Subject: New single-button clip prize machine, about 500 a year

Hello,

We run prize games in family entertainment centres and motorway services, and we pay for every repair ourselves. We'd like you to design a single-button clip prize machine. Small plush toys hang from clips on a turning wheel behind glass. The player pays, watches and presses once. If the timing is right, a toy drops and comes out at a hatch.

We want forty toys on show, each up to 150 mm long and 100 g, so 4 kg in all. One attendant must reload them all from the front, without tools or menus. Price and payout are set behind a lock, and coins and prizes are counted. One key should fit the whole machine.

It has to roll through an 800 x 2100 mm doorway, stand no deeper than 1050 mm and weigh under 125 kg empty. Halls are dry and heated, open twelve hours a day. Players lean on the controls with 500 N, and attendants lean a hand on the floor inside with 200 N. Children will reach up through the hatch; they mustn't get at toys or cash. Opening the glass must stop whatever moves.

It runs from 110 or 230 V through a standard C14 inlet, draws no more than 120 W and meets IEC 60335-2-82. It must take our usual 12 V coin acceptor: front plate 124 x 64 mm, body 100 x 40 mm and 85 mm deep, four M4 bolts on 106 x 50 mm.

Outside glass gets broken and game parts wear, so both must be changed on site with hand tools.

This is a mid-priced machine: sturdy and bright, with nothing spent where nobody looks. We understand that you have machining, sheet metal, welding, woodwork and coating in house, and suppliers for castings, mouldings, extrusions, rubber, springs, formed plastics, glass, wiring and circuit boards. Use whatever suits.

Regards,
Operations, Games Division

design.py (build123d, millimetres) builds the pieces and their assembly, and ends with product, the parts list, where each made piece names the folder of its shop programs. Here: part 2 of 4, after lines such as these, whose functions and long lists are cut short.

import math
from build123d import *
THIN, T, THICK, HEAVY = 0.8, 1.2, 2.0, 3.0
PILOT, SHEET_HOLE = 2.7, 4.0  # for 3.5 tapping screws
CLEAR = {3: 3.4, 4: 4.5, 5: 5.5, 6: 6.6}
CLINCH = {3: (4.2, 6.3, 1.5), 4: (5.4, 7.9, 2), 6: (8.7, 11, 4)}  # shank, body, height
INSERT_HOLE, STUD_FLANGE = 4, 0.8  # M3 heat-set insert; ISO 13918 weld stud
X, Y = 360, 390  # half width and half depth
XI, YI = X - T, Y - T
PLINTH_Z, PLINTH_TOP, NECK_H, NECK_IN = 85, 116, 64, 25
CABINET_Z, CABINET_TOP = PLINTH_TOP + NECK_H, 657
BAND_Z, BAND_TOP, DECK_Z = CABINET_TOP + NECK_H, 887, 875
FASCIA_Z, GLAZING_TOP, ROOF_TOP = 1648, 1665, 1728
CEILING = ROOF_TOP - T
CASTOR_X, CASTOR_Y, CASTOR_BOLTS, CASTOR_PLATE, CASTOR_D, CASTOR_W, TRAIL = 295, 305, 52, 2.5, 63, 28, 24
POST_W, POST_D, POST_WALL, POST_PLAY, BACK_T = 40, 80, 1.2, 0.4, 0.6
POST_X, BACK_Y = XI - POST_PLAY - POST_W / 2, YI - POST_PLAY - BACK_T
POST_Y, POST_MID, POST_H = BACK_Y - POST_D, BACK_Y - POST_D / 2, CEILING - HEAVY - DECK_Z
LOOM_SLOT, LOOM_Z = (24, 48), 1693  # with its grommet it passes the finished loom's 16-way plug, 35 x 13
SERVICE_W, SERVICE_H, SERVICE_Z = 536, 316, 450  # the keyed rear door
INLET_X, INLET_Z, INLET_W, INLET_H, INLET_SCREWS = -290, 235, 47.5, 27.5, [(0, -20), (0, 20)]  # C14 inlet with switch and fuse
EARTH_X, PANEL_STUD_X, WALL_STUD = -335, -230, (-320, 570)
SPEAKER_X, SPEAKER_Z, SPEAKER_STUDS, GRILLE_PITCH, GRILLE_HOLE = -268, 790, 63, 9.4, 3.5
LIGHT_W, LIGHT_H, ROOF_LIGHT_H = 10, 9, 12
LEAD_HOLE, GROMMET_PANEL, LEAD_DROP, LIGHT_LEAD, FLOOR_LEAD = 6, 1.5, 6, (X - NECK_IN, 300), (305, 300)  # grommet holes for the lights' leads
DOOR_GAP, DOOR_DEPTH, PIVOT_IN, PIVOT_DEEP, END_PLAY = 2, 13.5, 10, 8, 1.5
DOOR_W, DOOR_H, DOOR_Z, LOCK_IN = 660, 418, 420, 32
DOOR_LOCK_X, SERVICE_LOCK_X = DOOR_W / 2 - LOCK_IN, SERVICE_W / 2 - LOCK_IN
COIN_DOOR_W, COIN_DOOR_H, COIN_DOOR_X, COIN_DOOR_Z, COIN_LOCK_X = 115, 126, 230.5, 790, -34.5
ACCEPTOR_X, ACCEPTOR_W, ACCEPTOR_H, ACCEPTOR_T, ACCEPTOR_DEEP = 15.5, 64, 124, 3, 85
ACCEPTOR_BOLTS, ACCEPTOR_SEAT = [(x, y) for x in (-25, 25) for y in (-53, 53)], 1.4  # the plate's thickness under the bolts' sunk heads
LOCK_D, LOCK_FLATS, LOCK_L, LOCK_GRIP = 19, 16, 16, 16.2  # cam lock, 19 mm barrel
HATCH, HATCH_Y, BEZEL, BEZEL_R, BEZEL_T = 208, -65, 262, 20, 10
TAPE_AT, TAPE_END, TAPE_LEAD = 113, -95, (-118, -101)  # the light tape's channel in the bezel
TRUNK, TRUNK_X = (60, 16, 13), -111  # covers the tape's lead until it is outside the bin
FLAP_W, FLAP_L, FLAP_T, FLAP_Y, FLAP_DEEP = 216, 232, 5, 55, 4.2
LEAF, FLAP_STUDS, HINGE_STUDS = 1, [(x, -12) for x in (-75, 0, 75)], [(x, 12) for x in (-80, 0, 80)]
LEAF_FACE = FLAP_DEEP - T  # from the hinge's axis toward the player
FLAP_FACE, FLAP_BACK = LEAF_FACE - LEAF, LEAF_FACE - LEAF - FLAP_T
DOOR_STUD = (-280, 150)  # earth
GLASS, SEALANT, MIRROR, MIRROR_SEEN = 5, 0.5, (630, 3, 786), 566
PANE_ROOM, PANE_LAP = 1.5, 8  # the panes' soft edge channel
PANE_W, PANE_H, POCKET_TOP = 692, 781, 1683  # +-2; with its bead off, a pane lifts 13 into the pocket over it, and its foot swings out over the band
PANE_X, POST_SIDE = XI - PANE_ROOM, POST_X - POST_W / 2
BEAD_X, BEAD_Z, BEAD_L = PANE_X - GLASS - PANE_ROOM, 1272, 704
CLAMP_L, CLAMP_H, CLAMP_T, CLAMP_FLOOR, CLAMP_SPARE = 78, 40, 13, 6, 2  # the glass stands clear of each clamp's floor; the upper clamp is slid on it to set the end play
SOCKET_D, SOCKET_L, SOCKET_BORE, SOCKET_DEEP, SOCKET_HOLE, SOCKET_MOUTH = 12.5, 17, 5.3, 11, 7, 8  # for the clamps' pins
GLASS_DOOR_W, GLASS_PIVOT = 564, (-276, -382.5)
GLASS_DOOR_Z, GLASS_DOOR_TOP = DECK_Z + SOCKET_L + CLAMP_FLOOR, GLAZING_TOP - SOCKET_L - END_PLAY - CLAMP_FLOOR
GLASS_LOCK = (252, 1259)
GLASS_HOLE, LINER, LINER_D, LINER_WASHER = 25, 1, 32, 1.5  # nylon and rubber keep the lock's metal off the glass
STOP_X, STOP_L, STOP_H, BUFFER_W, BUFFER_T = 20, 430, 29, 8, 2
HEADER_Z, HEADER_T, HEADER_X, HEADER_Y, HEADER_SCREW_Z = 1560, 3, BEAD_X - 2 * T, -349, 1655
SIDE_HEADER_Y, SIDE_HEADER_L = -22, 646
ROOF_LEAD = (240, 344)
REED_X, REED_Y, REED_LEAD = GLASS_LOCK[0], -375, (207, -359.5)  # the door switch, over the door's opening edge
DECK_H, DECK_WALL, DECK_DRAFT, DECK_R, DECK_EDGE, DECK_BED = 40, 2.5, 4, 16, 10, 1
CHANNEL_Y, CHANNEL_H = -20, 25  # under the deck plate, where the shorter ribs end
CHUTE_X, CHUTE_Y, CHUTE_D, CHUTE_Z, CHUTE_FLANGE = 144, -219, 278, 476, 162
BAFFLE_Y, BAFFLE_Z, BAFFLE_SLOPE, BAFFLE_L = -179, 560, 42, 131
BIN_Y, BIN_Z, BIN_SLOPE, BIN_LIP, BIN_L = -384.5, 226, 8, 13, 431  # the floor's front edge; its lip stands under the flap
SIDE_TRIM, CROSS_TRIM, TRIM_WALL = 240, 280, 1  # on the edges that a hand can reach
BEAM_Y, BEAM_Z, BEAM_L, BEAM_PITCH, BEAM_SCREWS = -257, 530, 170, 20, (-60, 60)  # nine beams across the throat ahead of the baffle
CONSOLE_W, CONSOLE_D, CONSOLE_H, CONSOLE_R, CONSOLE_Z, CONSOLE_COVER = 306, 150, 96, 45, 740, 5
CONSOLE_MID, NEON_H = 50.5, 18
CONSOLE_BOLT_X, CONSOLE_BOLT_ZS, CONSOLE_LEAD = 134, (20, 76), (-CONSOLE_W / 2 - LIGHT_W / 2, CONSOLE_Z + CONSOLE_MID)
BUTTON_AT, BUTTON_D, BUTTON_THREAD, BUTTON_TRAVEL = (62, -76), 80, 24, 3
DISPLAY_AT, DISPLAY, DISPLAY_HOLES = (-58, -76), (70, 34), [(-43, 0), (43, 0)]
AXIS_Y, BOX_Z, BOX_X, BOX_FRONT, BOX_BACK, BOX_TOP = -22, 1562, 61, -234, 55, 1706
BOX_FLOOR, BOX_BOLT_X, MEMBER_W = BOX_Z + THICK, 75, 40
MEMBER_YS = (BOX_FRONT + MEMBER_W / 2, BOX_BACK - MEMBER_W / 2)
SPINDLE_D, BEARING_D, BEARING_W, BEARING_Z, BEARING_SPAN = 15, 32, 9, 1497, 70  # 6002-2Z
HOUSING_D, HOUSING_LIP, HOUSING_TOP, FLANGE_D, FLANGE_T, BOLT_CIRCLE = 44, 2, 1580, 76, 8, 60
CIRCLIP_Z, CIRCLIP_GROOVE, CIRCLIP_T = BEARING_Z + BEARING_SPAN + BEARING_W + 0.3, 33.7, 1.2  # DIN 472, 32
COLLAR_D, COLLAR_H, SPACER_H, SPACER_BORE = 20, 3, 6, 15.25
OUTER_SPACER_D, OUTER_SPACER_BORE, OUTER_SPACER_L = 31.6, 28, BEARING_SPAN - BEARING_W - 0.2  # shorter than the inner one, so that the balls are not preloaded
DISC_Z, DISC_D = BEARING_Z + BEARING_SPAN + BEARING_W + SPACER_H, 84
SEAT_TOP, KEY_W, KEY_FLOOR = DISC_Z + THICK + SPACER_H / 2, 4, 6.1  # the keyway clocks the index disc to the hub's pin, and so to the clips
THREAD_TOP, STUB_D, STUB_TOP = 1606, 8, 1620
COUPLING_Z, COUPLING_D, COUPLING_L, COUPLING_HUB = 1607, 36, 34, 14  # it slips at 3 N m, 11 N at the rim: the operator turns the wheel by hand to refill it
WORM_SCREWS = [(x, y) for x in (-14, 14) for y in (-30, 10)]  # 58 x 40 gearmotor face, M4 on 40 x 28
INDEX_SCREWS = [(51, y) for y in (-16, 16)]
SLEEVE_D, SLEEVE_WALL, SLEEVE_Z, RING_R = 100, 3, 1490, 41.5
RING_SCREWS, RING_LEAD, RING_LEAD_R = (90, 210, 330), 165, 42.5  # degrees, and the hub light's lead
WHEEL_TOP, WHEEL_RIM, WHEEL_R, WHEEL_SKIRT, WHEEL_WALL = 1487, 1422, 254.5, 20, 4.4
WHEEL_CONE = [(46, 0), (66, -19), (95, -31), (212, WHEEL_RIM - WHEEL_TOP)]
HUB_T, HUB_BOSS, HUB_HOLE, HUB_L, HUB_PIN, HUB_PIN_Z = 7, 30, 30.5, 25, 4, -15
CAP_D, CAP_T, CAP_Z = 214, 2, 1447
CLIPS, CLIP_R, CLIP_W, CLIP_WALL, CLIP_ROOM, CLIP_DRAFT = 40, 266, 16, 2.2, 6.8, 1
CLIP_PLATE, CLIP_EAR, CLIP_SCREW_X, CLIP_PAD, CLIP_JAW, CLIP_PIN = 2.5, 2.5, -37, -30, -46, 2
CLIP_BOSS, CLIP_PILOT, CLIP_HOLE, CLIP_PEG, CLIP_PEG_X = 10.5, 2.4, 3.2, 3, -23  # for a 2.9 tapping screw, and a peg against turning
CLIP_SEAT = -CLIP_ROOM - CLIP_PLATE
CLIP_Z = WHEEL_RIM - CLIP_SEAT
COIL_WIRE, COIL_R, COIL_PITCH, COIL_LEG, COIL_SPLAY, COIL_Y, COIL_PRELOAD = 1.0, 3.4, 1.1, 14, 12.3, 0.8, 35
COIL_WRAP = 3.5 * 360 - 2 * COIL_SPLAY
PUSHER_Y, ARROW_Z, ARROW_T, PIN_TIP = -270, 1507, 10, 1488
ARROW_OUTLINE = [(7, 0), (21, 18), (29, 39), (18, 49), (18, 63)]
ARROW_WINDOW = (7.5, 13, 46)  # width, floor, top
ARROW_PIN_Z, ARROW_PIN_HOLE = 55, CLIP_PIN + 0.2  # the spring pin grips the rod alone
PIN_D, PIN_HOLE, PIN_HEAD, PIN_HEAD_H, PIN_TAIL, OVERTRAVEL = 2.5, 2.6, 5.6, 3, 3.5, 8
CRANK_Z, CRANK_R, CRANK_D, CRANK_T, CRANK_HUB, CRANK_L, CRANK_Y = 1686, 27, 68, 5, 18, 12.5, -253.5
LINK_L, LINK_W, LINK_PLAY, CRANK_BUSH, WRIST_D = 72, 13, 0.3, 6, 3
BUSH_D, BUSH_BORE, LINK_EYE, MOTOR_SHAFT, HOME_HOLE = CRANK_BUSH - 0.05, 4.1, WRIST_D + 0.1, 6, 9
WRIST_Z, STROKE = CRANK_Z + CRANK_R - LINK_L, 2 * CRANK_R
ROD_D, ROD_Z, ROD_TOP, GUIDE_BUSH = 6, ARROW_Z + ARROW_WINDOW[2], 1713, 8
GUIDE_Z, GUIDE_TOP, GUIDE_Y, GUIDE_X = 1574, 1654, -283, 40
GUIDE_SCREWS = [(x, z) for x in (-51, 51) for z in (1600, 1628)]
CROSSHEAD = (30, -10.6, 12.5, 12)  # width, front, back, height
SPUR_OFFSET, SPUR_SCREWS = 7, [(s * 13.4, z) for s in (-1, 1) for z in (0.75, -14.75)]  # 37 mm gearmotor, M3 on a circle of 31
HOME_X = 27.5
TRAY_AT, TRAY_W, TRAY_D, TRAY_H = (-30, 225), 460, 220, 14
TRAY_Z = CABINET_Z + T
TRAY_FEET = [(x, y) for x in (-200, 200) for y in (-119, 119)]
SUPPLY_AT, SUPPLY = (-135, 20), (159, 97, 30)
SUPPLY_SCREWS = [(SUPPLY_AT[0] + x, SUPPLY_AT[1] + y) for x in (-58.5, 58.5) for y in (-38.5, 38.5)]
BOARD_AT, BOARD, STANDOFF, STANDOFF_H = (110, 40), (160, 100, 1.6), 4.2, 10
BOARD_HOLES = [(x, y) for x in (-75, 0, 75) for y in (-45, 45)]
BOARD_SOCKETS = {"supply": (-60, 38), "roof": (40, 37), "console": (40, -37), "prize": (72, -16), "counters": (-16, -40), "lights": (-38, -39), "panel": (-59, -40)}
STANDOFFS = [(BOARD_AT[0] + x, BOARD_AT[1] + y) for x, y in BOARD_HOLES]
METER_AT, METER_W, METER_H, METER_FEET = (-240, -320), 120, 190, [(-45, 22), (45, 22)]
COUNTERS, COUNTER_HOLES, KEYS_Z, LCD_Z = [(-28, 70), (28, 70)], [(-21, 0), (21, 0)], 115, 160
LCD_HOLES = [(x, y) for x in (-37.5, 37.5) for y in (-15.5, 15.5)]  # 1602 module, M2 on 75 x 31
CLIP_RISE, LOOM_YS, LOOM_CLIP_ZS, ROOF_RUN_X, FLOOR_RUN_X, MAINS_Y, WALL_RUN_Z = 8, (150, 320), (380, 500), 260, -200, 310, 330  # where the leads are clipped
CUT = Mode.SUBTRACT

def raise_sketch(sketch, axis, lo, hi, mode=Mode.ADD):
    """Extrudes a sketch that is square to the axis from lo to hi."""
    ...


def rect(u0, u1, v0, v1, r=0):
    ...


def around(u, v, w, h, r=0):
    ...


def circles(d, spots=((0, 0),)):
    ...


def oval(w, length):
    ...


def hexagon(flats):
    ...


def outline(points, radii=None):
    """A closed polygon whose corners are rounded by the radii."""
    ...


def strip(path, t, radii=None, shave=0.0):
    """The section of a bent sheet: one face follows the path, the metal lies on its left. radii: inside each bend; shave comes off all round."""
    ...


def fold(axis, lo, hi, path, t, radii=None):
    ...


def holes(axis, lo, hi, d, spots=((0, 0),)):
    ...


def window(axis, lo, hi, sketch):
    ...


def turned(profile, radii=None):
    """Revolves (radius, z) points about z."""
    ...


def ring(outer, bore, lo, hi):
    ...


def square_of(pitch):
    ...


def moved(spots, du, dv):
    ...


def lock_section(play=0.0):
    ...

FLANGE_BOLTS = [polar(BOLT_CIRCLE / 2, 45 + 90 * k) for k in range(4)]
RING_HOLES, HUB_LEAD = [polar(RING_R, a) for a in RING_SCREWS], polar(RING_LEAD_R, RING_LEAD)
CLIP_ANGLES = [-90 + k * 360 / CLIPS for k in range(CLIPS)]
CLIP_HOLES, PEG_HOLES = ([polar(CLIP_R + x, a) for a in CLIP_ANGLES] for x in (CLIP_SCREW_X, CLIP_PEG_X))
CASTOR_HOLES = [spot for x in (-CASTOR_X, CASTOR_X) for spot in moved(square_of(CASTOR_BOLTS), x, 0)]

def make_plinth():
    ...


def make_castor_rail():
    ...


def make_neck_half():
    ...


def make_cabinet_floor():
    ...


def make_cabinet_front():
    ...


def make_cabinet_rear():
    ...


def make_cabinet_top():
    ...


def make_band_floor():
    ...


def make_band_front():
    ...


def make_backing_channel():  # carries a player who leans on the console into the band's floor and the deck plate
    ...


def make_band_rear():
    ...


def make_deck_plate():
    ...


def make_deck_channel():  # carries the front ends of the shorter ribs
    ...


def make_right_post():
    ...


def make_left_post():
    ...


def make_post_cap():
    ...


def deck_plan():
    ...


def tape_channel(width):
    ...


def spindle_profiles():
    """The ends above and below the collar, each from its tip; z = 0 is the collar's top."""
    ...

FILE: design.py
def make_spindle():
    upper, lower = spindle_profiles()
    low = lower[0][1]
    with BuildPart() as p:
        turned([(0, upper[0][1]), *upper, *lower[::-1], (2.5, low), (2.5, low + 11), (2.1, low + 11), (2.1, low + 14), (0, low + 15.3)])
        holes("x", -SPINDLE_D, SPINDLE_D, HUB_PIN, [(0, WHEEL_TOP + HUB_PIN_Z - BEARING_Z)])
        window("x", KEY_FLOOR, SPINDLE_D, Pos(0, SEAT_TOP - BEARING_Z) * oval(KEY_W, 2 * (SEAT_TOP - DISC_Z + 1) + KEY_W))
    return p.part


def make_spacer(length):
    with BuildPart() as p:
        ring(COLLAR_D, SPACER_BORE, 0, length)
    return p.part


def make_long_spacer():
    return make_spacer(BEARING_SPAN - BEARING_W)


def make_short_spacer():
    return make_spacer(SPACER_H)


def make_outer_spacer():
    with BuildPart() as p:
        ring(OUTER_SPACER_D, OUTER_SPACER_BORE, 0, OUTER_SPACER_L)
    return p.part


def make_index_disc():  # one slot a clip, a wide one for the origin, and a tab for the spindle's keyway
    with BuildPart() as p:
        with BuildSketch():
            Circle(DISC_D / 2)
            Circle(SPINDLE_D / 2 + 0.1, mode=CUT)
            with PolarLocations(DISC_D / 2 - 4.5, CLIPS):
                Rectangle(5, 2, mode=CUT)
            with Locations((DISC_D / 2 - 4.5, 0)):
                Rectangle(5, 4, mode=CUT)
            with Locations((KEY_FLOOR + 0.2, 0)):
                Rectangle(3, KEY_W - 0.1, align=(Align.MIN, Align.CENTER))
        extrude(amount=THICK)
    return p.part


def hub_profiles():
    r, f, b = HUB_BOSS / 2, FLANGE_D / 2, SPINDLE_D / 2
    return [(r - 1, -HUB_L), (r, 1 - HUB_L), (r, 0), (f, 0), (f, HUB_T)], [(b, -HUB_L), (b, HUB_T - 0.6), (b + 0.6, HUB_T)]


def make_hub():
    outside, bore = hub_profiles()
    with BuildPart() as p:
        turned(outside + bore[::-1])
        holes("z", 0, HUB_T, 5, FLANGE_BOLTS)
        holes("x", -HUB_BOSS, HUB_BOSS, HUB_PIN, [(0, HUB_PIN_Z)])
    return p.part


def make_sleeve():
    with BuildPart() as p:
        ring(SLEEVE_D, SLEEVE_D - 2 * SLEEVE_WALL, 0, BOX_Z - SLEEVE_Z)
    return p.part


def make_sleeve_ring():
    with BuildPart() as p:
        ring(SLEEVE_D - 2 * SLEEVE_WALL - 0.2, 72, 0, HEADER_T)
        holes("z", 0, HEADER_T, CLEAR[3], RING_HOLES)
        window("z", 0, HEADER_T, Rot(0, 0, RING_LEAD) * around(RING_LEAD_R, 0, 20, 12))  # open at the grommet
    return p.part


def wheel_section(skirt=WHEEL_SKIRT):
    rim = WHEEL_RIM - WHEEL_TOP
    path = [(WHEEL_R + skirt * math.tan(math.radians(3)), rim - skirt), (WHEEL_R, rim), *WHEEL_CONE[::-1], (0, 0)]
    return strip(path, WHEEL_WALL, [4, 30, 30, 15, 8])


def make_wheel():
    with BuildPart() as p:
        revolve(Plane.XZ * wheel_section(), Axis.Z)
        holes("z", -WHEEL_WALL, 0, HUB_HOLE)
        holes("z", -WHEEL_WALL, 0, CLEAR[5], FLANGE_BOLTS)
        holes("z", WHEEL_RIM - WHEEL_TOP - WHEEL_WALL, 0, CLIP_HOLE, CLIP_HOLES + PEG_HOLES)
    return p.part


def make_mirror_cap():
    with BuildPart() as p:
        ring(CAP_D, CLEAR[5], -CAP_T, 0)
    return p.part


# ================================================================ clips
def clip_pilot():
    return Solid.make_cone(CLIP_PILOT / 2, CLIP_PILOT / 2 - CLIP_BOSS / 100, CLIP_BOSS, Plane((CLIP_SCREW_X, 0, CLIP_SEAT)))


def make_clip_base():
    w = CLIP_W / 2
    with BuildPart() as p:
        with BuildSketch(Plane.XY.offset(CLIP_SEAT)):
            with Locations((0, CLIP_EAR / 2 - w), (0, w - CLIP_EAR / 2)):
                Rectangle(10, CLIP_EAR)
        extrude(amount=4.7 - CLIP_SEAT, taper=CLIP_DRAFT)
        fillet(p.edges().filter_by(Axis.Y).group_by(Axis.Z)[-1], 4.4)
        extrude(Plane.XY.offset(CLIP_SEAT) * rect(CLIP_SCREW_X - 5, 5, -w, w), CLIP_PLATE, taper=CLIP_DRAFT)
        extrude(Plane.XY.offset(CLIP_SEAT) * circles(7, [(CLIP_SCREW_X, 0)]), CLIP_BOSS, taper=CLIP_DRAFT)
        extrude(Plane.XY.offset(CLIP_SEAT) * rect(-8.8, -6, -w, w), CLIP_SEAT - CLIP_JAW, dir=(0, 0, -1), taper=0.7)  # the fixed jaw
        extrude(Plane.XY.offset(CLIP_SEAT) * circles(CLIP_PEG, [(CLIP_PEG_X, 0)]), CLIP_PEG, dir=(0, 0, -1), taper=CLIP_DRAFT)
        roots = [e for e in p.edges() if abs(e.center().Z + CLIP_ROOM) < 0.01 and (e.geom_type == GeomType.CIRCLE or abs(abs(e.center().Y) - w + CLIP_EAR) < 0.1 and e.length < 10)]
        fillet(roots, 0.5)
        add(clip_pilot(), mode=CUT)
        holes("y", -w, w, CLIP_PIN)
    return p.part


def make_clip_lever():
    r = CLIP_ROOM + CLIP_WALL
    path, bends = [(-5.87, CLIP_JAW + 0.5), (2, -43.4), (r, -13), (r, r), (CLIP_PAD, r)], [1.5, 6, CLIP_ROOM]  # the prize's loop hangs on the toe
    with BuildPart() as p:
        loft([Plane.XZ.offset(y) * strip(path, CLIP_WALL, bends, y * math.tan(math.radians(CLIP_DRAFT))) for y in (0, CLIP_W / 2)], ruled=True)
        mirror(about=Plane.XZ)
        extrude(Plane.XZ * circles(5), CLIP_W / 2 - CLIP_EAR - 0.1, both=True, taper=CLIP_DRAFT)  # hub and spring arbor
        raise_sketch(outline([(-3, -3), (r - 1, -3), (r - 1, 2), (2, r - 1), (-12, r - 1)]), "y", -2, 0)  # web
        holes("y", -CLIP_W / 2, CLIP_W / 2, CLIP_PIN + 0.3)
    return p.part


def coil_ends():
    """The clip spring's tips and the ends of its coil: on the base, then under the lever's pad."""
    s, c = math.sin(math.radians(COIL_SPLAY)), math.cos(math.radians(COIL_SPLAY))
    y = COIL_Y + COIL_PITCH * COIL_WRAP / 360
    low, high = Vector(COIL_R * s, y, -COIL_R * c), Vector(COIL_R * s, COIL_Y, COIL_R * c)
    return low + Vector(-c, 0, -s) * COIL_LEG, low, high, high + Vector(-c, 0, s) * COIL_LEG


def make_clip_spring():
    base_tip, low, high, lever_tip = coil_ends()
    with BuildPart() as p:
        with Locations(Plane((0, (low.Y + high.Y) / 2, 0), z_dir=(0, 1, 0))):
            Cylinder(COIL_R + COIL_WIRE / 2, low.Y - high.Y + COIL_WIRE + 0.1)
            Cylinder(COIL_R - COIL_WIRE / 2, 2 * low.Y, mode=CUT)
        for root, tip in ((low, base_tip), (high, lever_tip)):
            with BuildSketch(Plane(root, z_dir=tip - root)):
                Circle(COIL_WIRE / 2 - 0.01)
            extrude(amount=COIL_LEG)
    return p.part


# ================================================================ pusher
def make_guide():  # the origin lies on the rod's axis, under the lower ear
    web, wall, h = GUIDE_Y - PUSHER_Y, BOX_FRONT - PUSHER_Y - THICK, GUIDE_TOP - GUIDE_Z
    with BuildPart() as p:
        fold("z", 14, h - 14, [(-BOX_X, wall), (-GUIDE_X, wall), (-GUIDE_X, web), (GUIDE_X, web), (GUIDE_X, wall), (BOX_X, wall)], THICK)
        fold("x", -12, 12, [(8, h), (web, h), (web, 0), (8, 0)], THICK)
        holes("z", 0, h, GUIDE_BUSH)
        for x, z in GUIDE_SCREWS:
            window("y", wall, wall + THICK, around(x, z - GUIDE_Z, 8, CLEAR[4], 2.2))  # slots for aiming the pin
    return p.part


def rod_profile():
    r, length = ROD_D / 2 - 0.04, ROD_TOP - ROD_Z
    return [(r - 0.6, length), (r, length - 0.6), (r, 0.4), (r - 0.4, 0)]


def make_rod():
    with BuildPart() as p:
        turned([(0, ROD_TOP - ROD_Z), *rod_profile(), (0, 0)])
        holes("y", -ROD_D, ROD_D, WRIST_D, [(0, WRIST_Z - ROD_Z)])
        holes("y", -ROD_D, ROD_D, CLIP_PIN, [(0, ARROW_PIN_Z - ARROW_WINDOW[2])])
    return p.part


def make_crosshead():  # its front slides on the guide's web and keeps the rod from turning
    w, front, back, h = CROSSHEAD
    with BuildPart() as p:
        raise_sketch(rect(-w / 2, w / 2, front, back), "z", -h / 2, h / 2)
        holes("z", -h / 2, h / 2, ROD_D)
        holes("y", front, back, WRIST_D)
    return p.part


def make_link():
    with BuildPart() as p:
        with BuildSketch():
            with Locations((0, -LINK_L / 2)):
                SlotCenterToCenter(LINK_L, LINK_W, rotation=90)
        extrude(amount=HEAVY)
        holes("z", 0, HEAVY, CRANK_BUSH)
        holes("z", 0, HEAVY, LINK_EYE, [(0, -LINK_L)])
    return p.part


def crank_profile():
    return [(CRANK_HUB / 2 - 0.5, -CRANK_L), (CRANK_HUB / 2, 0.5 - CRANK_L), (CRANK_HUB / 2, -CRANK_T), (CRANK_D / 2, -CRANK_T), (CRANK_D / 2, 0)]


def make_crank():
    r = MOTOR_SHAFT / 2
    with BuildPart() as p:
        turned([(r + 0.4, -CRANK_L), *crank_profile(), (r, 0), (r, 0.4 - CRANK_L)])
        holes("z", -CRANK_T, 0, 4, [(0, CRANK_R)])
        holes("z", -CRANK_T, 0, HOME_HOLE, [(HOME_X, 0)])  # the home switch looks through it at the top of the stroke
        holes("y", 0, CRANK_HUB, 4, [(0, -(CRANK_L + CRANK_T) / 2)])
    return p.part


def make_crank_bush():
    with BuildPart() as p:
        ring(BUSH_D, BUSH_BORE, 0, HEAVY + 2 * LINK_PLAY)
    return p.part


def make_arrow():
    w, floor, top = ARROW_WINDOW
    radii = [4, 40, 10, 4, 0]
    with BuildPart() as p:
        raise_sketch(outline(ARROW_OUTLINE + [(-x, z) for x, z in ARROW_OUTLINE[::-1]], radii + radii[::-1]), "y", -ARROW_T / 2, ARROW_T / 2)
        window("y", -ARROW_T, ARROW_T, rect(-w / 2, w / 2, floor, top))
        holes("z", top, ARROW_OUTLINE[-1][1], ROD_D)
        holes("z", 0, floor, PIN_HOLE)
        holes("y", -ARROW_T, ARROW_T, ARROW_PIN_HOLE, [(0, ARROW_PIN_Z)])
    return p.part


def pin_profiles():
    """The striking end and the tail, each from its tip; z = 0 is the head's underside."""
    tip, tail = PIN_TIP - ARROW_Z - ARROW_WINDOW[1], ARROW_WINDOW[2] - ARROW_WINDOW[1] - OVERTRAVEL
    return ([(PIN_D / 2 - 0.6, tip), (PIN_D / 2, tip + 0.6), (PIN_D / 2, 0), (PIN_HEAD / 2, 0)],
            [(PIN_TAIL / 2 - 0.4, tail), (PIN_TAIL / 2, tail - 0.4), (PIN_TAIL / 2, PIN_HEAD_H), (PIN_HEAD / 2, PIN_HEAD_H)])


def make_pusher_pin():
    point, tail = pin_profiles()
    with BuildPart() as p:
        turned([(0, point[0][1]), *point, *tail[::-1], (0, tail[0][1])])
    return p.part


SPRING_WIRE, SPRING_FITTED, SPRING_FREE = 0.8, ARROW_WINDOW[2] - ARROW_WINDOW[1] - PIN_HEAD_H, 40


def make_overload_spring():
    with BuildPart() as p:
        ring(PIN_HEAD, PIN_HEAD - 2 * SPRING_WIRE, 0, SPRING_FITTED)
    return p.part


# ================================================================ electrics
def make_tray():
    y = TRAY_D / 2
    with BuildPart() as p:
        fold("x", -TRAY_W / 2, TRAY_W / 2, [(y + 17, T), (y, T), (y, TRAY_H), (-y, TRAY_H), (-y, T), (-y - 17, T)], T)
        holes("z", 0, T, SHEET_HOLE, TRAY_FEET)
        holes("z", TRAY_H - T, TRAY_H, CLEAR[3], SUPPLY_SCREWS)
        holes("z", TRAY_H - T, TRAY_H, STANDOFF, STANDOFFS)
    return p.part


def make_main_board():
    with BuildPart() as p:
        raise_sketch(around(0, 0, BOARD[0], BOARD[1]), "z", 0, BOARD[2])
        holes("z", 0, BOARD[2], 3.2, BOARD_HOLES)
    return p.part


def make_meter_bracket():
    """Faces the operator behind the lower door, with both counters, the keys and the settings display."""
    with BuildPart() as p:
        fold("x", -METER_W / 2, METER_W / 2, [(0, METER_H), (0, 0), (34, 0)], THICK)
        holes("z", 0, THICK, SHEET_HOLE, METER_FEET)
        for x, z in COUNTERS:
            window("y", 0, THICK, around(x, z, 30, 14, 2))
            holes("y", 0, THICK, CLEAR[3], moved(COUNTER_HOLES, x, z))
        window("y", 0, THICK, around(0, KEYS_Z, 16, 8, 2))
        window("y", 0, THICK, around(0, LCD_Z, 68, 20, 1))
        holes("y", 0, THICK, 2.4, moved(LCD_HOLES, 0, LCD_Z))
    return p.part


# ================================================================ standard parts
def shank(d, length):
    return [(0, -length), (0.38 * d, -length), (d / 2, 0.12 * d - length), (d / 2, 0)]


def make_button_screw(d, length):  # ISO 7380
    r, h = {4: 3.8, 5: 4.75, 6: 5.25}[d], 0.55 * d
    with BuildPart() as p:
        turned([*shank(d, length), (r, 0), (r, 0.15 * h), (0.88 * r, 0.45 * h), (0.42 * r, h), (0, h)])
        window("z", 0.35 * h, h, hexagon({4: 2.5, 5: 3, 6: 4}[d]))
    return p.part


def cross_recess(d, top):
    for w, h in ((0.9 * d, 0.2 * d), (0.2 * d, 0.9 * d)):
        window("z", top / 2, top, around(0, 0, w, h))


def make_pan_screw(length, d=3):  # ISO 7045
    r, h = {2: 2, 3: 2.8}[d], 0.8 * d
    with BuildPart() as p:
        turned([*shank(d, length), (r, 0), (r, 0.46 * h), (0.58 * r, h), (0, h)])
        cross_recess(d, h)
    return p.part


def make_tapping_screw(d, length):
    with BuildPart() as p:
        turned([(0, -length), (0.1 * d, -length), (d / 2, 0.8 * d - length), (d / 2, 0), (0.945 * d, 0), (0.945 * d, 0.48 * d), (0.63 * d, 0.83 * d), (0, 0.83 * d)])
        cross_recess(d, 0.83 * d)
    return p.part


def make_countersunk_screw(d, length):  # ISO 10642; the origin is the head's top
    with BuildPart() as p:
        turned([*shank(d, length)[:-1], (d / 2, -0.62 * d), (1.12 * d, 0), (0, 0)])
        window("z", -0.37 * d, 0, hexagon({3: 2, 4: 2.5}[d]))
    return p.part


def make_carriage_bolt():  # M4 x 8; nothing turns it from outside
    with BuildPart() as p:
        turned([*shank(4, 8), (4.3, 0), (4.3, 0.4), (3.6, 1), (2, 1.6), (0, 1.8)])
        raise_sketch(around(0, 0, 4.1, 4.1), "z", -1.3, 0)
    return p.part


def make_set_screw():  # ISO 4026, M4 x 6
    with BuildPart() as p:
        turned([*shank(4, 6), (0, 0)])
        window("z", -2.3, 0, hexagon(2))
    return p.part


def make_nut(d, flats, h, collar=0):
    with BuildPart() as p:
        raise_sketch(hexagon(flats), "z", 0, h)
        if collar:
            ring(0.88 * flats, d, h, h + collar)
        holes("z", 0, h, d)
    return p.part


def make_ring(outer, bore, length):
    with BuildPart() as p:
        ring(outer, bore, 0, length)
    return p.part


def make_grommet(bore, hole, lip, flange, panel=GROMMET_PANEL):  # the panel's outer face lies on z = 0
    edge, rim = 0.4 * flange, 0.2 * flange
    with BuildPart() as p:
        turned([(bore / 2, -panel - flange), (lip / 2, -panel - flange), (lip / 2, -panel), (hole / 2, -panel), (hole / 2, 0), (lip / 2, 0), (lip / 2, flange), (bore / 2, flange)],
               [rim, edge, edge, 0, 0, edge, edge, rim])
    return p.part


def make_loom_grommet():  # the panel's outer face lies on z = 0
    w, length = LOOM_SLOT
    with BuildPart() as p:
        raise_sketch(oval(w, length), "z", -GROMMET_PANEL, 0)
        for z in (-GROMMET_PANEL - 2, 0):
            raise_sketch(oval(w + 5, length + 5), "z", z, z + 2)
        window("z", -GROMMET_PANEL - 2, 2, oval(w - 5, length - 5))
    return p.part


def make_lock_liner():  # the glass's face lies on z = 0
    bore = LOCK_D + 0.2
    with BuildPart() as p:
        ring(LINER_D, bore, 0, LINER)
        ring(bore + 2 * LINER, bore, 0.1 - GLASS / 2, 0)
    return p.part


def make_trunking():  # its closed end lies on x = 0
    length, w, h = TRUNK
    with BuildPart() as p:
        raise_sketch(rect(-length, 0, -w / 2, w / 2), "z", -h, 0)
        window("z", 1 - h, 0, rect(-length, -1, 1.5 - w / 2, w / 2 - 1.5))
    return p.part


def make_flanged_bush():  # 6 x 8 x 6
    r = GUIDE_BUSH / 2
    with BuildPart() as p:
        turned([(ROD_D / 2, -5), (r - 0.3, -5), (r, -4.5), (r, 0), (6, 0), (6, 1), (ROD_D / 2, 1)])
    return p.part


def make_push_on_ring():
    with BuildPart() as p:
        ring(15, GUIDE_BUSH, 0, 0.3)
        ring(GUIDE_BUSH + 1, GUIDE_BUSH, 0, 1.3)  # its teeth
    return p.part


def make_edge_trim(length):  # the sheet's edge lies on z = 0
    with BuildPart() as p:
        raise_sketch(rect(-TRIM_WALL, THIN + TRIM_WALL, -TRIM_WALL, 5, 0.9), "x", -length / 2, length / 2)
        window("x", -length / 2, length / 2, rect(0, THIN, 0, 5))
    return p.part


def make_cable_clip():  # the cable runs along x
    with BuildPart() as p:
        raise_sketch(around(0, 0, 19, 19, 2), "z", 0, 2)
        raise_sketch(circles(13, [(0, CLIP_RISE)]), "x", -3, 3)
        holes("x", -3, 3, 10, [(0, CLIP_RISE)])
    return p.part


def make_clinch_nut(d):
    with BuildPart() as p:
        ring(CLINCH[d][1], d, 0, CLINCH[d][2])
        ring(CLINCH[d][0], d, -0.9, 0)
    return p.part


def make_hex_standoff():  # M2 x 10
    with BuildPart() as p:
        turned([(1, 0), (2.04, 0), (2.36, 0.32), (2.36, STANDOFF_H - 0.32), (2.04, STANDOFF_H), (1, STANDOFF_H)])
        raise_sketch(Rot(0, 0, 30) * hexagon(4), "z", 0, STANDOFF_H, Mode.INTERSECT)
    return p.part


def make_clinch_stud(d, length):
    with BuildPart() as p:
        turned([(0, 0), (d / 2, 0), (d / 2, length - 0.12 * d), (0.38 * d, length), (0, length)])
    return p.part


def make_insert(length):
    with BuildPart() as p:
        ring(INSERT_HOLE, 3, -length, 0)
    return p.part


def make_dowel(d, length, bore=0):  # ISO 2338; with a bore, a spring pin to ISO 8752
    r, c = d / 2, 0.1 * d
    with BuildPart() as p:
        turned([(bore / 2, 0), (r - c, 0), (r, c), (r, length - c), (r - c, length), (bore / 2, length)])
    return p.part


def make_weld_stud(d, length):  # ISO 13918 PT
    with BuildPart() as p:
        turned([(0, 0), (d / 2 + 0.75, 0), (d / 2 + 0.75, STUD_FLANGE), (d / 2, STUD_FLANGE), (d / 2, length), (0, length)])
    return p.part


def make_earth_tag():
    with BuildPart() as p:
        ring(8, 4.3, 0, 0.8)
        raise_sketch(rect(3, 8, -2, 2), "z", 0, 0.8)
        raise_sketch(rect(8, 18, -2.2, 2.2), "z", 0, 4.4)
    return p.part


def make_circlip():  # DIN 472, 32
    with BuildPart() as p:
        ring(CIRCLIP_GROOVE, 28, 0, CIRCLIP_T)
        window("z", 0, CIRCLIP_T, rect(0, 20, -4, 4))
    return p.part


def make_block(w, d, h, r=0):
    with BuildPart() as p:
        raise_sketch(around(0, 0, w, d, r), "z", 0, h)
    return p.part

# ================================================================ bought units
AXLE_Z = CASTOR_D / 2 - PLINTH_Z


def make_castor_plate():
    with BuildPart() as p:
        raise_sketch(around(0, 0, 66, 66, 6), "z", -CASTOR_PLATE, 0)
        holes("z", -CASTOR_PLATE, 0, CLEAR[6], square_of(CASTOR_BOLTS))
        ring(44, 10.1, -10, -CASTOR_PLATE)
    return p.part


def make_castor_fork():
    y = CASTOR_W / 2 + 1
    with BuildPart() as p:
        raise_sketch(outline([(22, -10), (22, -20), (10 - TRAIL, AXLE_Z - 9), (-10 - TRAIL, AXLE_Z - 9), (-10 - TRAIL, -10)], [0, 6, 8, 8, 0]), "y", -y - 2.5, y + 2.5)
        window("y", -y, y, rect(-60, 30, -PLINTH_Z, -12.5))
        raise_sketch(circles(48), "z", -12.5, -10)
        raise_sketch(circles(10), "z", -10, -3)
        raise_sketch(circles(8, [(-TRAIL, AXLE_Z)]), "y", -y, y)
        raise_sketch(Pos(-TRAIL, AXLE_Z) * hexagon(11), "y", y + 2.5, y + 5)
        raise_sketch(Pos(-TRAIL, AXLE_Z) * hexagon(11), "y", -y - 5, -y - 2.5)
        fold("y", -y, y, [(-30, -10), (-44, -12), (-62, -27), (-80, -27)], 2.5, [3, 3])  # brake pedal
    return p.part


def make_castor_wheel():
    w, r = CASTOR_W / 2, CASTOR_D / 2
    with BuildPart() as p:
        turned([(4.05, -w), (9, -w), (10, 4 - w), (r - 10, 4 - w), (r - 9, -w), (r, -w), (r, w), (r - 9, w), (r - 10, w - 4), (10, w - 4), (9, w), (4.05, w)], [0, 0, 0, 0, 0, 7, 7])
    return p.part


def make_lock_barrel():
    with BuildPart() as p:
        turned([(6.55, 0), (12.5, 0), (12.5, 1.5), (10, 4), (6.55, 4)])
        raise_sketch(lock_section(), "z", -LOCK_L, 0)
        holes("z", -LOCK_L, 0, 13.1)
    return p.part


def make_lock_plug():  # without its key
    with BuildPart() as p:
        raise_sketch(circles(13), "z", -LOCK_GRIP, 4.5)
        raise_sketch(around(0, 0, 7, 7), "z", -LOCK_GRIP - 1.8, -LOCK_GRIP)
        holes("z", -LOCK_GRIP - 1.8, -LOCK_GRIP + 6, 4)
        window("z", -4, 4.5, around(0, 0, 2, 8))
    return p.part


def make_lock_cam(reach):
    with BuildPart() as p:
        raise_sketch(rect(-8, reach, -8, 8, 5), "z", -2, 0)
        window("z", -2, 0, around(0, 0, 7.1, 7.1))
    return p.part


def make_lock_plate():
    edge = GLASS_DOOR_W / 2 - GLASS_LOCK[0] + LINER
    with BuildPart() as p:
        raise_sketch(outline([(-17, -16), (edge, -16), (edge, 16), (-17, 16)], [15, 0, 0, 15]), "z", -T, 0)
        raise_sketch(rect(edge, edge + T, -16, 16), "z", -T - LINER - GLASS, 0)
        window("z", -T, 0, lock_section(0.2))
    return p.part


def make_glass_door():
    with BuildPart() as p:
        raise_sketch(rect(-GLASS_DOOR_W / 2, GLASS_DOOR_W / 2, GLASS_DOOR_Z, GLASS_DOOR_TOP, 4), "z", -GLASS, 0)
        holes("z", -GLASS, 0, GLASS_HOLE, [GLASS_LOCK])
    return p.part


def make_side_pane():
    with BuildPart() as p:
        raise_sketch(rect(POST_Y - PANE_ROOM - PANE_W, POST_Y - PANE_ROOM, DECK_Z + PANE_ROOM, DECK_Z + PANE_ROOM + PANE_H), "x", -GLASS / 2, GLASS / 2)
    return p.part


def make_pane_channel():  # round the pane's foot, back and head
    pane, top = make_side_pane(), DECK_Z + PANE_H + 2 * PANE_ROOM
    with BuildPart() as p:
        raise_sketch(rect(12 - YI, POST_Y, DECK_Z, top), "x", -GLASS / 2 - PANE_ROOM, GLASS / 2 + PANE_ROOM)
        window("x", -GLASS, GLASS, rect(-YI, POST_Y - PANE_LAP, DECK_Z + PANE_LAP, top - PANE_LAP))
        add(pane, mode=CUT)
    return p.part


def make_deck_tape():
    plan = deck_plan()
    inside = offset(plan, -6)
    with BuildPart() as p:
        raise_sketch(plan, "z", 0, DECK_BED)
        window("z", 0, DECK_BED, inside)
    return p.part


def make_pivot_clamp():  # without its rubber liners and the clamp screws on its inner face
    heel = -GLASS_DOOR_W / 2 - GLASS_PIVOT[0]
    with BuildPart() as p:
        raise_sketch(rect(heel, heel + CLAMP_L, 0, CLAMP_H, 3), "y", -CLAMP_T / 2, CLAMP_T / 2)
        window("y", -GLASS / 2, GLASS / 2, rect(heel, heel + CLAMP_L, CLAMP_FLOOR - CLAMP_SPARE, CLAMP_H))
        turned([(0, -10), (1.5, -10), (2.5, -9), (2.5, 0), (0, 0)])
    return p.part


def knuckles(first):
    for k in range(first, 5, 2):
        raise_sketch(circles(6), "x", 40 * k - 99.8, 40 * k - 60.2)


def make_fixed_leaf():
    with BuildPart() as p:
        raise_sketch(rect(-100, 100, 3.2, 20), "z", FLAP_FACE, LEAF_FACE)
        for x in (-80, 0, 80):
            raise_sketch(around(x, 1.7, 39.6, 3.4), "z", FLAP_FACE, LEAF_FACE)
        holes("z", FLAP_FACE, LEAF_FACE, 5, HINGE_STUDS)
        knuckles(0)
        raise_sketch(circles(3), "x", -99, 99)
    return p.part


def make_moving_leaf():
    with BuildPart() as p:
        raise_sketch(rect(-100, 100, -18, -4), "z", FLAP_FACE, LEAF_FACE)
        for x in (-40, 40):
            raise_sketch(around(x, -2, 39.6, 4.2), "z", FLAP_FACE, LEAF_FACE)
        knuckles(1)
        holes("x", -100, 100, 3.1)
        holes("z", FLAP_FACE, LEAF_FACE, 3, FLAP_STUDS)
    return p.part


def make_hatch_tape():
    with BuildPart() as p:
        raise_sketch(tape_channel(7), "z", 0, 2)
    return p.part


def make_acceptor():
    t = ACCEPTOR_T
    with BuildPart() as p:
        raise_sketch(around(0, 0, ACCEPTOR_W, ACCEPTOR_H, 5), "z", 0, t)
        raise_sketch(around(0, 0, 40, 100), "z", -ACCEPTOR_DEEP, 0)
        raise_sketch(circles(36, [(0, 33)]), "z", t, t + 5)  # coin mouth
        window("z", -30, t + 5, around(0, 33, 3, 29))
        raise_sketch(around(-8, 4, 20, 7, 3), "z", t, t + 2)
        raise_sketch(outline([(-10, -3), (0, -3), (14, -18), (4, -24)], [3, 3, 4, 4]), "z", t, t + 9)  # return lever
        raise_sketch(circles(13, [(-14, -27)]), "z", t, t + 3)
        raise_sketch(circles(6, [(20, 5)]), "z", t, t + 2)
        raise_sketch(rect(-12, 12, -59, -42, 3), "z", t, t + 12)  # return cup
        window("z", -20, t + 10, rect(-2, 2, -48, -26))
        window("z", t, t + 10, rect(-9, 9, -55, -42))
        window("y", -50, -20, rect(-2, 2, -76, -44))  # the coin leaves here
        holes("z", ACCEPTOR_SEAT, t, 9.2, ACCEPTOR_BOLTS)
        for x, y in ACCEPTOR_BOLTS:
            window("z", 0, t, around(x, y, CLEAR[4], CLEAR[4]))
    return p.part


def make_button_body():
    with BuildPart() as p:
        turned([(0, 8), (21, 8), (21, 21), (26, 21), (BUTTON_D / 2, 6), (BUTTON_D / 2, 0), (BUTTON_THREAD / 2, 0), (BUTTON_THREAD / 2, -30), (10, -30), (10, -58), (0, -58)], [0, 0, 0, 6, 6])
    return p.part


def make_button_dome():
    with BuildPart() as p:
        turned([(0, 8 + BUTTON_TRAVEL), (20.9, 8 + BUTTON_TRAVEL), (20.9, 24), (12, 28), (0, 28)], [0, 0, 4, 20])
    return p.part


def make_display():
    with BuildPart() as p:
        raise_sketch(around(0, 0, DISPLAY[0] + 24, DISPLAY[1] + 8), "z", -1.6, 0)
        raise_sketch(around(0, 0, *DISPLAY, 1), "z", 0, CONSOLE_COVER - 0.5)
        holes("z", -1.6, 0, 3.2, DISPLAY_HOLES)
    return p.part


def make_console_neon():
    x = CONSOLE_W / 2
    with BuildPart() as p:
        fold("z", -NEON_H / 2, NEON_H / 2, [(x, -3), (x, -CONSOLE_D), (-x, -CONSOLE_D), (-x, -3)], LIGHT_W, [CONSOLE_R] * 2)
        rim = p.edges().group_by(Axis.Z)[0] + p.edges().group_by(Axis.Z)[-1]
        fillet([e for e in rim if e.length > 20 and p.part.distance_to(e @ 0.5 + (e @ 0.5 - Vector(0, -70, (e @ 0.5).Z)).normalized()) > 0.3], 6)
    return p.part


def make_speaker():
    with BuildPart() as p:
        raise_sketch(around(0, 0, 78, 78, 8), "z", 0, 3)
        turned([(0, 3), (36, 3), (22, 22), (25, 22), (25, 37), (0, 37)])
        holes("z", 0, 3, 4, square_of(SPEAKER_STUDS))
        revolve(Plane.XZ * outline([(0, 0), (34, 0), (10, 14), (0, 10)]), Axis.Z, mode=CUT)
    return p.part


def make_beam_sensor():
    with BuildPart() as p:
        raise_sketch(around(0, 0, BEAM_L, 16, 2), "z", 0, 10)
        holes("z", 0, 7, 3, [(x, 0) for x in BEAM_SCREWS])
        holes("z", 8, 10, 5, [(k * BEAM_PITCH, 0) for k in range(-4, 5)])
    return p.part


def inlet_section(grow=0.0):
    return around(0, 0, INLET_W - 0.4 + 2 * grow, INLET_H - 0.4 + 2 * grow, 1 + grow)


def make_inlet_boot():
    with BuildPart() as p:
        raise_sketch(inlet_section(1.3), "z", -55, -T)
        window("z", -53, -T, inlet_section(-0.7))  # stretched over the inlet's body
        holes("z", -55, -53, 13)
    return p.part


def make_inlet():
    with BuildPart() as p:
        raise_sketch(around(0, 0, 51.5, 31, 2), "z", 0, 3)
        raise_sketch(around(0, 0, 12, 50, 5), "z", 0, 3)
        with Locations(*[(x, y, 3) for x, y in INLET_SCREWS]):
            CounterSinkHole(CLEAR[3] / 2, 3.36, 3, 90)
        raise_sketch(inlet_section(), "z", -24, 0)
        raise_sketch(around(0, 0, 20, 4.8), "z", -32, -24)  # tabs
        window("z", -14, 3, outline([(-22, -12), (-9, -12), (-6, -8), (-6, 8), (-9, 12), (-22, 12)]))
        raise_sketch(circles(3, [(-17, -7), (-17, 7), (-12, 0)]), "z", -14, 0)
        raise_sketch(around(14, 0, 11, 20, 1), "z", 3, 6)  # rocker
    return p.part


def make_supply():
    length, w, h = SUPPLY
    with BuildPart() as p:
        raise_sketch(around(0, 0, length, w), "z", 0, h)
        window("z", h / 2, h - 1, rect(length / 2 - 17, length / 2, -w / 2 + 2, w / 2 - 2))  # the terminals, under their cover
        holes("z", 0, 5, 3, moved(SUPPLY_SCREWS, -SUPPLY_AT[0], -SUPPLY_AT[1]))
        holes("z", h - 1, h, 7, [(x, y) for x in range(-66, 55, 15) for y in range(-36, 37, 18)])
    return p.part


def make_lcd():
    with BuildPart() as p:
        raise_sketch(around(0, 0, 80, 36), "z", -1.6, 0)
        raise_sketch(around(0, 0, 71.3, 24.3), "z", 0, 7.6)
        raise_sketch(rect(-33, 9, -3, 16), "z", -10.5, -1.6)
        holes("z", -1.6, 0, 2.5, LCD_HOLES)
    return p.part


def make_keypad():
    with BuildPart() as p:
        raise_sketch(around(0, 0, 55, 20, 2), "z", 0, 0.8)
        raise_sketch(circles(11, [(-17, 0), (0, 0), (17, 0)]), "z", 0.8, 1.2)
    return p.part


def make_counter():
    with BuildPart() as p:
        raise_sketch(around(0, 0, 48, 24, 2), "z", -45, 0)
        holes("z", -7, 0, 3, COUNTER_HOLES)
    return p.part


def make_worm_motor():
    with BuildPart() as p:
        raise_sketch(rect(-20, 20, -40, 18, 3), "z", 0, 33)
        raise_sketch(circles(31.5, [(0, 16.5)]), "y", -92, -40)
        raise_sketch(around(0, 16.5, 20, 3), "y", -100, -92)
        raise_sketch(circles(13), "z", -1, 0)
        holes("z", -1, 20, STUB_D + 0.05)
        holes("z", 0, 6, 4, WORM_SCREWS)
    return p.part


def make_worm_shaft():
    with BuildPart() as p:
        raise_sketch(circles(STUB_D), "z", -15, 20)
        window("z", -15, -3, rect(-4, 4, 3, 4))
    return p.part


def make_coupling():  # the output half, without its clamp screw
    with BuildPart() as p:
        ring(24, STUB_D, 0, COUPLING_HUB - 4)
        ring(COUPLING_D, STUB_D, COUPLING_HUB - 4, COUPLING_HUB)
    return p.part


def make_coupling_input():  # with the elastic element, friction linings, disc springs and setting nut inside
    with BuildPart() as p:
        ring(COUPLING_D, STUB_D, COUPLING_HUB, COUPLING_L - 8)
        ring(24, STUB_D, COUPLING_L - 8, COUPLING_L)
    return p.part


def make_spur_motor():
    with BuildPart() as p:
        raise_sketch(circles(37, [(0, -SPUR_OFFSET)]), "z", -24, 0)
        raise_sketch(circles(34.5, [(0, -SPUR_OFFSET)]), "z", -55, -24)
        raise_sketch(circles(30, [(0, -SPUR_OFFSET)]), "z", -68, -55)
        raise_sketch(circles(12), "z", 0, 6)
        holes("z", -10, 6, 6.05)
        holes("z", -4, 0, 3, SPUR_SCREWS)
    return p.part


def make_spur_shaft():
    with BuildPart() as p:
        raise_sketch(circles(5.98), "z", -10, 21)
        window("z", 9, 21, rect(-3, 3, 2.5, 3))
    return p.part


def make_index_sensor():
    x, slot = INDEX_SCREWS[0][0], DISC_Z + THICK / 2 - BOX_FLOOR
    with BuildPart() as p:
        raise_sketch(around(x, 0, 11, 40, 2), "z", 0, 3)
        raise_sketch(outline([(x + 5, 0), (x + 5, slot + 7), (34, slot + 7), (34, slot - 7), (x - 5, slot - 7), (x - 5, 0)]), "y", -4, 4)
        window("y", -4, 4, rect(30, x - 5, slot - 2.5, slot + 2.5))
        holes("z", 0, 3, 3.2, INDEX_SCREWS)
    return p.part


def make_home_switch():
    with BuildPart() as p:
        raise_sketch(circles(8), "z", -22, 13)
    return p.part


# ================================================================ places
def at(x, y, z, way=(0, 0, 1), x_dir=None):
    """A place whose own z points along way."""
    return Location(Plane((x, y, z), x_dir=x_dir or ((0, 1, 0) if way[0] else (1, 0, 0)), z_dir=way))


UP, DOWN, FORE, AFT, RIGHT, LEFT = (0, 0, 1), (0, 0, -1), (0, -1, 0), (0, 1, 0), (1, 0, 0), (-1, 0, 0)
HALF_TURN, OVER = Rot(0, 0, 180), Rot(180, 0, 0)
SIDES = (Rot(0, 0, 0), HALF_TURN)
DOOR, COIN_DOOR = at(0, -Y, DOOR_Z, FORE), at(COIN_DOOR_X, -Y, COIN_DOOR_Z, FORE)
GLASS_DOOR = at(0, GLASS_PIVOT[1] - GLASS / 2, 0, FORE)
FLAP = DOOR * Pos(0, FLAP_Y, -FLAP_DEEP)
SERVICE = at(0, Y, SERVICE_Z, AFT)
LOCKS = [DOOR * Pos(DOOR_LOCK_X, 0), COIN_DOOR * Pos(COIN_LOCK_X, 0) * HALF_TURN, GLASS_DOOR * Pos(*GLASS_LOCK, LINER + T), SERVICE * Pos(SERVICE_LOCK_X, 0)]
PIVOT_Y = PIVOT_DEEP - Y
PIVOTS = [(Pos(PIVOT_IN - DOOR_W / 2, PIVOT_Y, DOOR_Z), DOOR_H), (Pos(COIN_DOOR_X + COIN_DOOR_W / 2 - PIVOT_IN, PIVOT_Y, COIN_DOOR_Z), COIN_DOOR_H),
          (Pos(PIVOT_IN - SERVICE_W / 2, -PIVOT_Y, SERVICE_Z) * HALF_TURN, SERVICE_H)]
DOOR_STOPS = [Pos(STOP_X, GLASS_PIVOT[1] + GLASS / 2 + BUFFER_T, z) * Rot(0, a, 0) for z, a in ((DECK_Z, 0), (GLAZING_TOP, 180))]
CASTORS = [Pos(x, y, PLINTH_Z) * Rot(0, 0, 90) for y in (-CASTOR_Y, CASTOR_Y) for x in (-CASTOR_X, CASTOR_X)]
CONSOLE, CHUTE, TRAY = Pos(0, -Y, CONSOLE_Z), Pos(0, CHUTE_Y, 0), Pos(*TRAY_AT, TRAY_Z)
COVER = CONSOLE * Pos(0, 0, CONSOLE_H)
METERS = Pos(*METER_AT, TRAY_Z)
BOARD_Z = TRAY_H - T + STANDOFF_H
AXIS = Pos(0, AXIS_Y, 0)
CLIP_PLACES = [AXIS * Rot(0, 0, a) * Pos(CLIP_R, 0, CLIP_Z) for a in CLIP_ANGLES]
SPUR, CRANK = at(0, BOX_FRONT + THICK, CRANK_Z, FORE), at(0, CRANK_Y, CRANK_Z, FORE)
PUSHER = Pos(0, PUSHER_Y, 0)
BOX_MID = (BOX_FRONT + BOX_BACK) / 2
BOX_COVERS = [at(BOX_X, BOX_MID, BOX_Z, RIGHT), at(-BOX_X, BOX_MID, BOX_Z, LEFT, FORE)]
HEADERS = [at(0, HEADER_Y + HEADER_T, HEADER_Z, FORE), at(HEADER_X - HEADER_T, SIDE_HEADER_Y, HEADER_Z, RIGHT), at(HEADER_T - HEADER_X, SIDE_HEADER_Y, HEADER_Z, LEFT, FORE)]
EARTHS = [at(EARTH_X, YI, INLET_Z, FORE, UP),  # the mains earth has this stud to itself; then the ends of the door's strap and of the panel's
          at(DOOR_STUD[0], -YI, DOOR_Z + DOOR_STUD[1], AFT, DOWN), at(-XI, *WALL_STUD, RIGHT, DOWN), at(EARTH_X, YI, SERVICE_Z, FORE, DOWN), at(PANEL_STUD_X, YI, SERVICE_Z, FORE, DOWN)]
INLET, HATCH_AT = at(INLET_X, Y, INLET_Z, AFT), DOOR * Pos(0, HATCH_Y)
LCD = METERS * at(0, THICK + STANDOFF_H, LCD_Z, FORE)
CHEEKS = [CONSOLE * Pos(s * CONSOLE_BOLT_X, 0, 0) for s in (-1, 1)]
CABLE_CLIPS = [*[at(XI, y, z, LEFT, UP) for y in LOOM_YS for z in LOOM_CLIP_ZS], at(-XI, -250, WALL_RUN_Z, RIGHT), at(FLOOR_RUN_X, -30, TRAY_Z, UP, AFT),
               Pos(-170, MAINS_Y, TRAY_Z + TRAY_H), HATCH_AT * Pos(-220, TAPE_LEAD[1], -T) * OVER, *[at(ROOF_RUN_X, y, BOX_TOP, DOWN, AFT) for y in MEMBER_YS]]
SPEAKER = at(SPEAKER_X, -YI, SPEAKER_Z, AFT)
PLUG = (44, 30, 16)
PANES, BEADS = [Pos(s * (PANE_X - GLASS / 2), 0, 0) for s in (1, -1)], [Pos(0, 0, BEAD_Z) * Rot(0, a, 0) for a in (0, 180)]
LEAD_GROMMETS = [*[at(LIGHT_LEAD[0] - T / 2, LIGHT_LEAD[1], z - LEAD_DROP, RIGHT) for z in (CABINET_Z, BAND_Z)], Pos(*FLOOR_LEAD, CABINET_Z + T / 2),
                 Pos(*ROOF_LEAD, CEILING + T / 2), Pos(*REED_LEAD, GLAZING_TOP + T / 2), at(CONSOLE_LEAD[0], T / 2 - Y, CONSOLE_LEAD[1], FORE), HATCH_AT * Pos(*TAPE_LEAD, -T / 2)]
LOOM_GROMMETS = [Pos(POST_X, POST_MID, DECK_Z - T / 2), at(POST_X, POST_Y + POST_WALL / 2, LOOM_Z, FORE)]
BEAMS = [at(s * (CHUTE_X - THIN), BEAM_Y, BEAM_Z, way) for s, way in ((1, LEFT), (-1, RIGHT))]


def slope(degrees):
    return 0, math.cos(math.radians(degrees)), math.sin(math.radians(degrees))


BIN, BAFFLE = at(0, BIN_Y, BIN_Z, slope(BIN_SLOPE)), at(0, BAFFLE_Y, BAFFLE_Z, slope(BAFFLE_SLOPE), LEFT)


def each(piece, places):
    return [place * piece for place in places]


def spots_on(place, spots, z=0, turn=Rot(0, 0, 0)):
    return [place * Pos(u, v, z) * turn for u, v in spots]


def light_runs(z):
    """The long and the short pair of a ring of light strips."""
    return [Pos(s * (X - LIGHT_W / 2), 0, z) for s in (1, -1)], [Pos(0, s * (Y - LIGHT_W / 2), z) for s in (-1, 1)]


PLINTH_LIGHTS, WAIST_LIGHTS, ROOF_LIGHTS = light_runs(CABINET_Z - LIGHT_H), light_runs(BAND_Z - LIGHT_H), light_runs(ROOF_TOP)


# ================================================================ words for the product's sheet
def names(name, last, first=1):
    return [f"{name}-{k}" for k in range(first, last + 1)]


def share(name, k, n):
    """The kth lot of n copies."""
    return names(name, k * n, k * n - n + 1)


def ones(*pieces):
    return [f"{name}-1" for name in pieces]


def earth_fittings(k):
    return [f"Earth {name}-{k}" for name in ("washer", "tag", "lock washer", "nut")]


def spot(place, x=0, y=0, z=0):
    return [round(v, 3) for v in (place * Pos(x, y, z)).position]


def way_of(place, x=0, y=0, z=1):
    return [round(v, 6) for v in (place * Pos(x, y, z)).position - place.position]


def put(copies, way=None, travel=60, **more):
    step = {"put": [copies] if isinstance(copies, str) else copies, **more}
    return {**step, "from": list(way), "travel": travel} if way else step


def group(name, *steps):
    return {"group": name, "steps": list(steps)}


def join(kind, base, *others):
    return [[base, other, kind] for other in others]


def tapped(d, spots, z0, z1, pitch=None):
    return [{"male": False, "d": d, "pitch": pitch or {3: 0.5, 4: 0.7}[d], "from": [u, v, z0], "to": [u, v, z1]} for u, v in spots]


def male(d, pitch, z0, z1):
    return [{"male": True, "d": d, "pitch": pitch, "from": [0, 0, z0], "to": [0, 0, z1]}]


def made(material, finish, *pieces):
    return {name: {"folder": name.lower().replace(" ", "_").replace("-", "_"), "material": material, "finish": finish} for name in pieces}


def standard(size, *pieces):
    return {name: {"bought": size} for name in pieces}


def unit(name, material, finish, grams, **more):
    return {"bought": name, "material": material, "finish": finish, "grams": grams, **more}


def swing(beside, behind, face):
    """How far a door opens until its face, so far from the pivot, meets an edge that the pivot lies beside and behind."""
    return round(180 - math.degrees(math.asin(face / math.hypot(beside, behind)) + math.atan2(behind, beside)), 1)


def lead(d, colour, *corners, door=("frame", 0)):
    """A cable through the corners, each rounded to a little over three diameters; door: a body, and how many of the last corners ride on it."""
    points = [Vector(*c) for c in corners]
    ways = [(b - a).normalized() for a, b in zip(points, points[1:])]
    marks = [(points[0], ways[0])]
    for p, a, b in zip(points[1:], ways, ways[1:]):
        back = 3.3 * d * math.tan(math.radians(a.get_angle(b)) / 2)
        marks += [(p - a * back, a), (p + b * back, b)]
    marks.append((points[-1], ways[-1]))
    return {"d": d, "finish": f"{colour} rubber", "through": [[door[0] if k > len(marks) - 2 * door[1] else "frame", [round(v, 2) for v in p], [round(v, 3) for v in w]] for k, (p, w) in enumerate(marks)]}


def twin(*corners, door=("frame", 0)):
    """A red and a black core side by side."""
    return [lead(1.6, colour, *[[v + shift for v in c] for c in corners], door=door) for colour, shift in (("red", 0.55), ("black", -0.55))]


def socket(name, rise=0):
    """A point on the main board at that socket, or above it."""
    x, y = BOARD_SOCKETS[name]
    return spot(TRAY, BOARD_AT[0] + x, BOARD_AT[1] + y, BOARD_Z + BOARD[2] + rise)


if __name__ == "__main__":
    sheet_screw, m4, m4_long = make_tapping_screw(3.5, 9.5), make_button_screw(4, 8), make_button_screw(4, 10)
    m3_short, m3, m5, m6 = make_pan_screw(5), make_pan_screw(6), make_button_screw(5, 10), make_button_screw(6, 10)
    clinch, big_clinch, m4_nut, m3_locknut, m3_stud, m3_washer = make_clinch_nut(4), make_clinch_nut(6), make_nut(4, 7, 3.2), make_nut(3, 5.5, 2.4, 1.6), make_weld_stud(3, 10), make_ring(7, 3.2, 0.5)
    m5_wave, long_light, short_light = make_ring(10, 5.3, 0.5), make_block(LIGHT_W, 2 * (Y - LIGHT_W), LIGHT_H), make_block(2 * X, LIGHT_W, LIGHT_H)
    ears = [PUSHER * at(0, 0, GUIDE_Z, DOWN), PUSHER * at(0, 0, GUIDE_TOP)]
    bearings = [AXIS * Pos(0, 0, BEARING_Z + z) for z in (0, BEARING_SPAN)]
    glass_pivots = [at(*GLASS_PIVOT, DECK_Z + SOCKET_L), at(*GLASS_PIVOT, GLAZING_TOP - SOCKET_L, DOWN)]
    assembly = Compound(children=[
        Pos(0, 0, PLINTH_TOP) * make_plinth(),  # Plinth-1
        *each(make_castor_rail(), [Pos(0, y, PLINTH_Z) for y in (-CASTOR_Y, CASTOR_Y)]),  # Castor rail
        *each(big_clinch, [s for y in (-CASTOR_Y, CASTOR_Y) for s in spots_on(Pos(0, y), CASTOR_HOLES, PLINTH_Z + HEAVY)]),  # Castor nut
        *each(make_neck_half(), [Pos(0, 0, z) * side for z in (PLINTH_TOP, CABINET_TOP) for side in SIDES]),  # Neck half
        Pos(0, 0, CABINET_Z) * make_cabinet_floor(),  # Cabinet floor-1
        Pos(0, 0, CABINET_Z) * make_cabinet_front(),  # Cabinet front-1
        Pos(0, 0, CABINET_Z) * make_cabinet_rear(),  # Cabinet rear-1
        Pos(0, 0, CABINET_TOP) * make_cabinet_top(),  # Cabinet top-1
        Pos(0, 0, BAND_Z) * make_band_floor(),  # Band floor-1
        Pos(0, 0, BAND_Z) * make_band_front(),  # Band front-1
        Pos(0, 0, BAND_Z) * make_band_rear(),  # Band rear-1
        *each(make_backing_channel(), [c * Pos(0, T) for c in CHEEKS]),  # Backing channel
        Pos(0, 0, DECK_Z) * make_deck_plate(),  # Deck plate-1
        Pos(0, CHANNEL_Y, DECK_Z - T - CHANNEL_H) * make_deck_channel(),  # Deck channel-1
        Pos(POST_X, POST_MID, DECK_Z) * make_right_post(),  # Right post-1
        Pos(-POST_X, POST_MID, DECK_Z) * make_left_post(),  # Left post-1
        *each(make_post_cap(), [Pos(x, POST_MID, CEILING - HEAVY) for x in (POST_X, -POST_X)]),  # Post cap
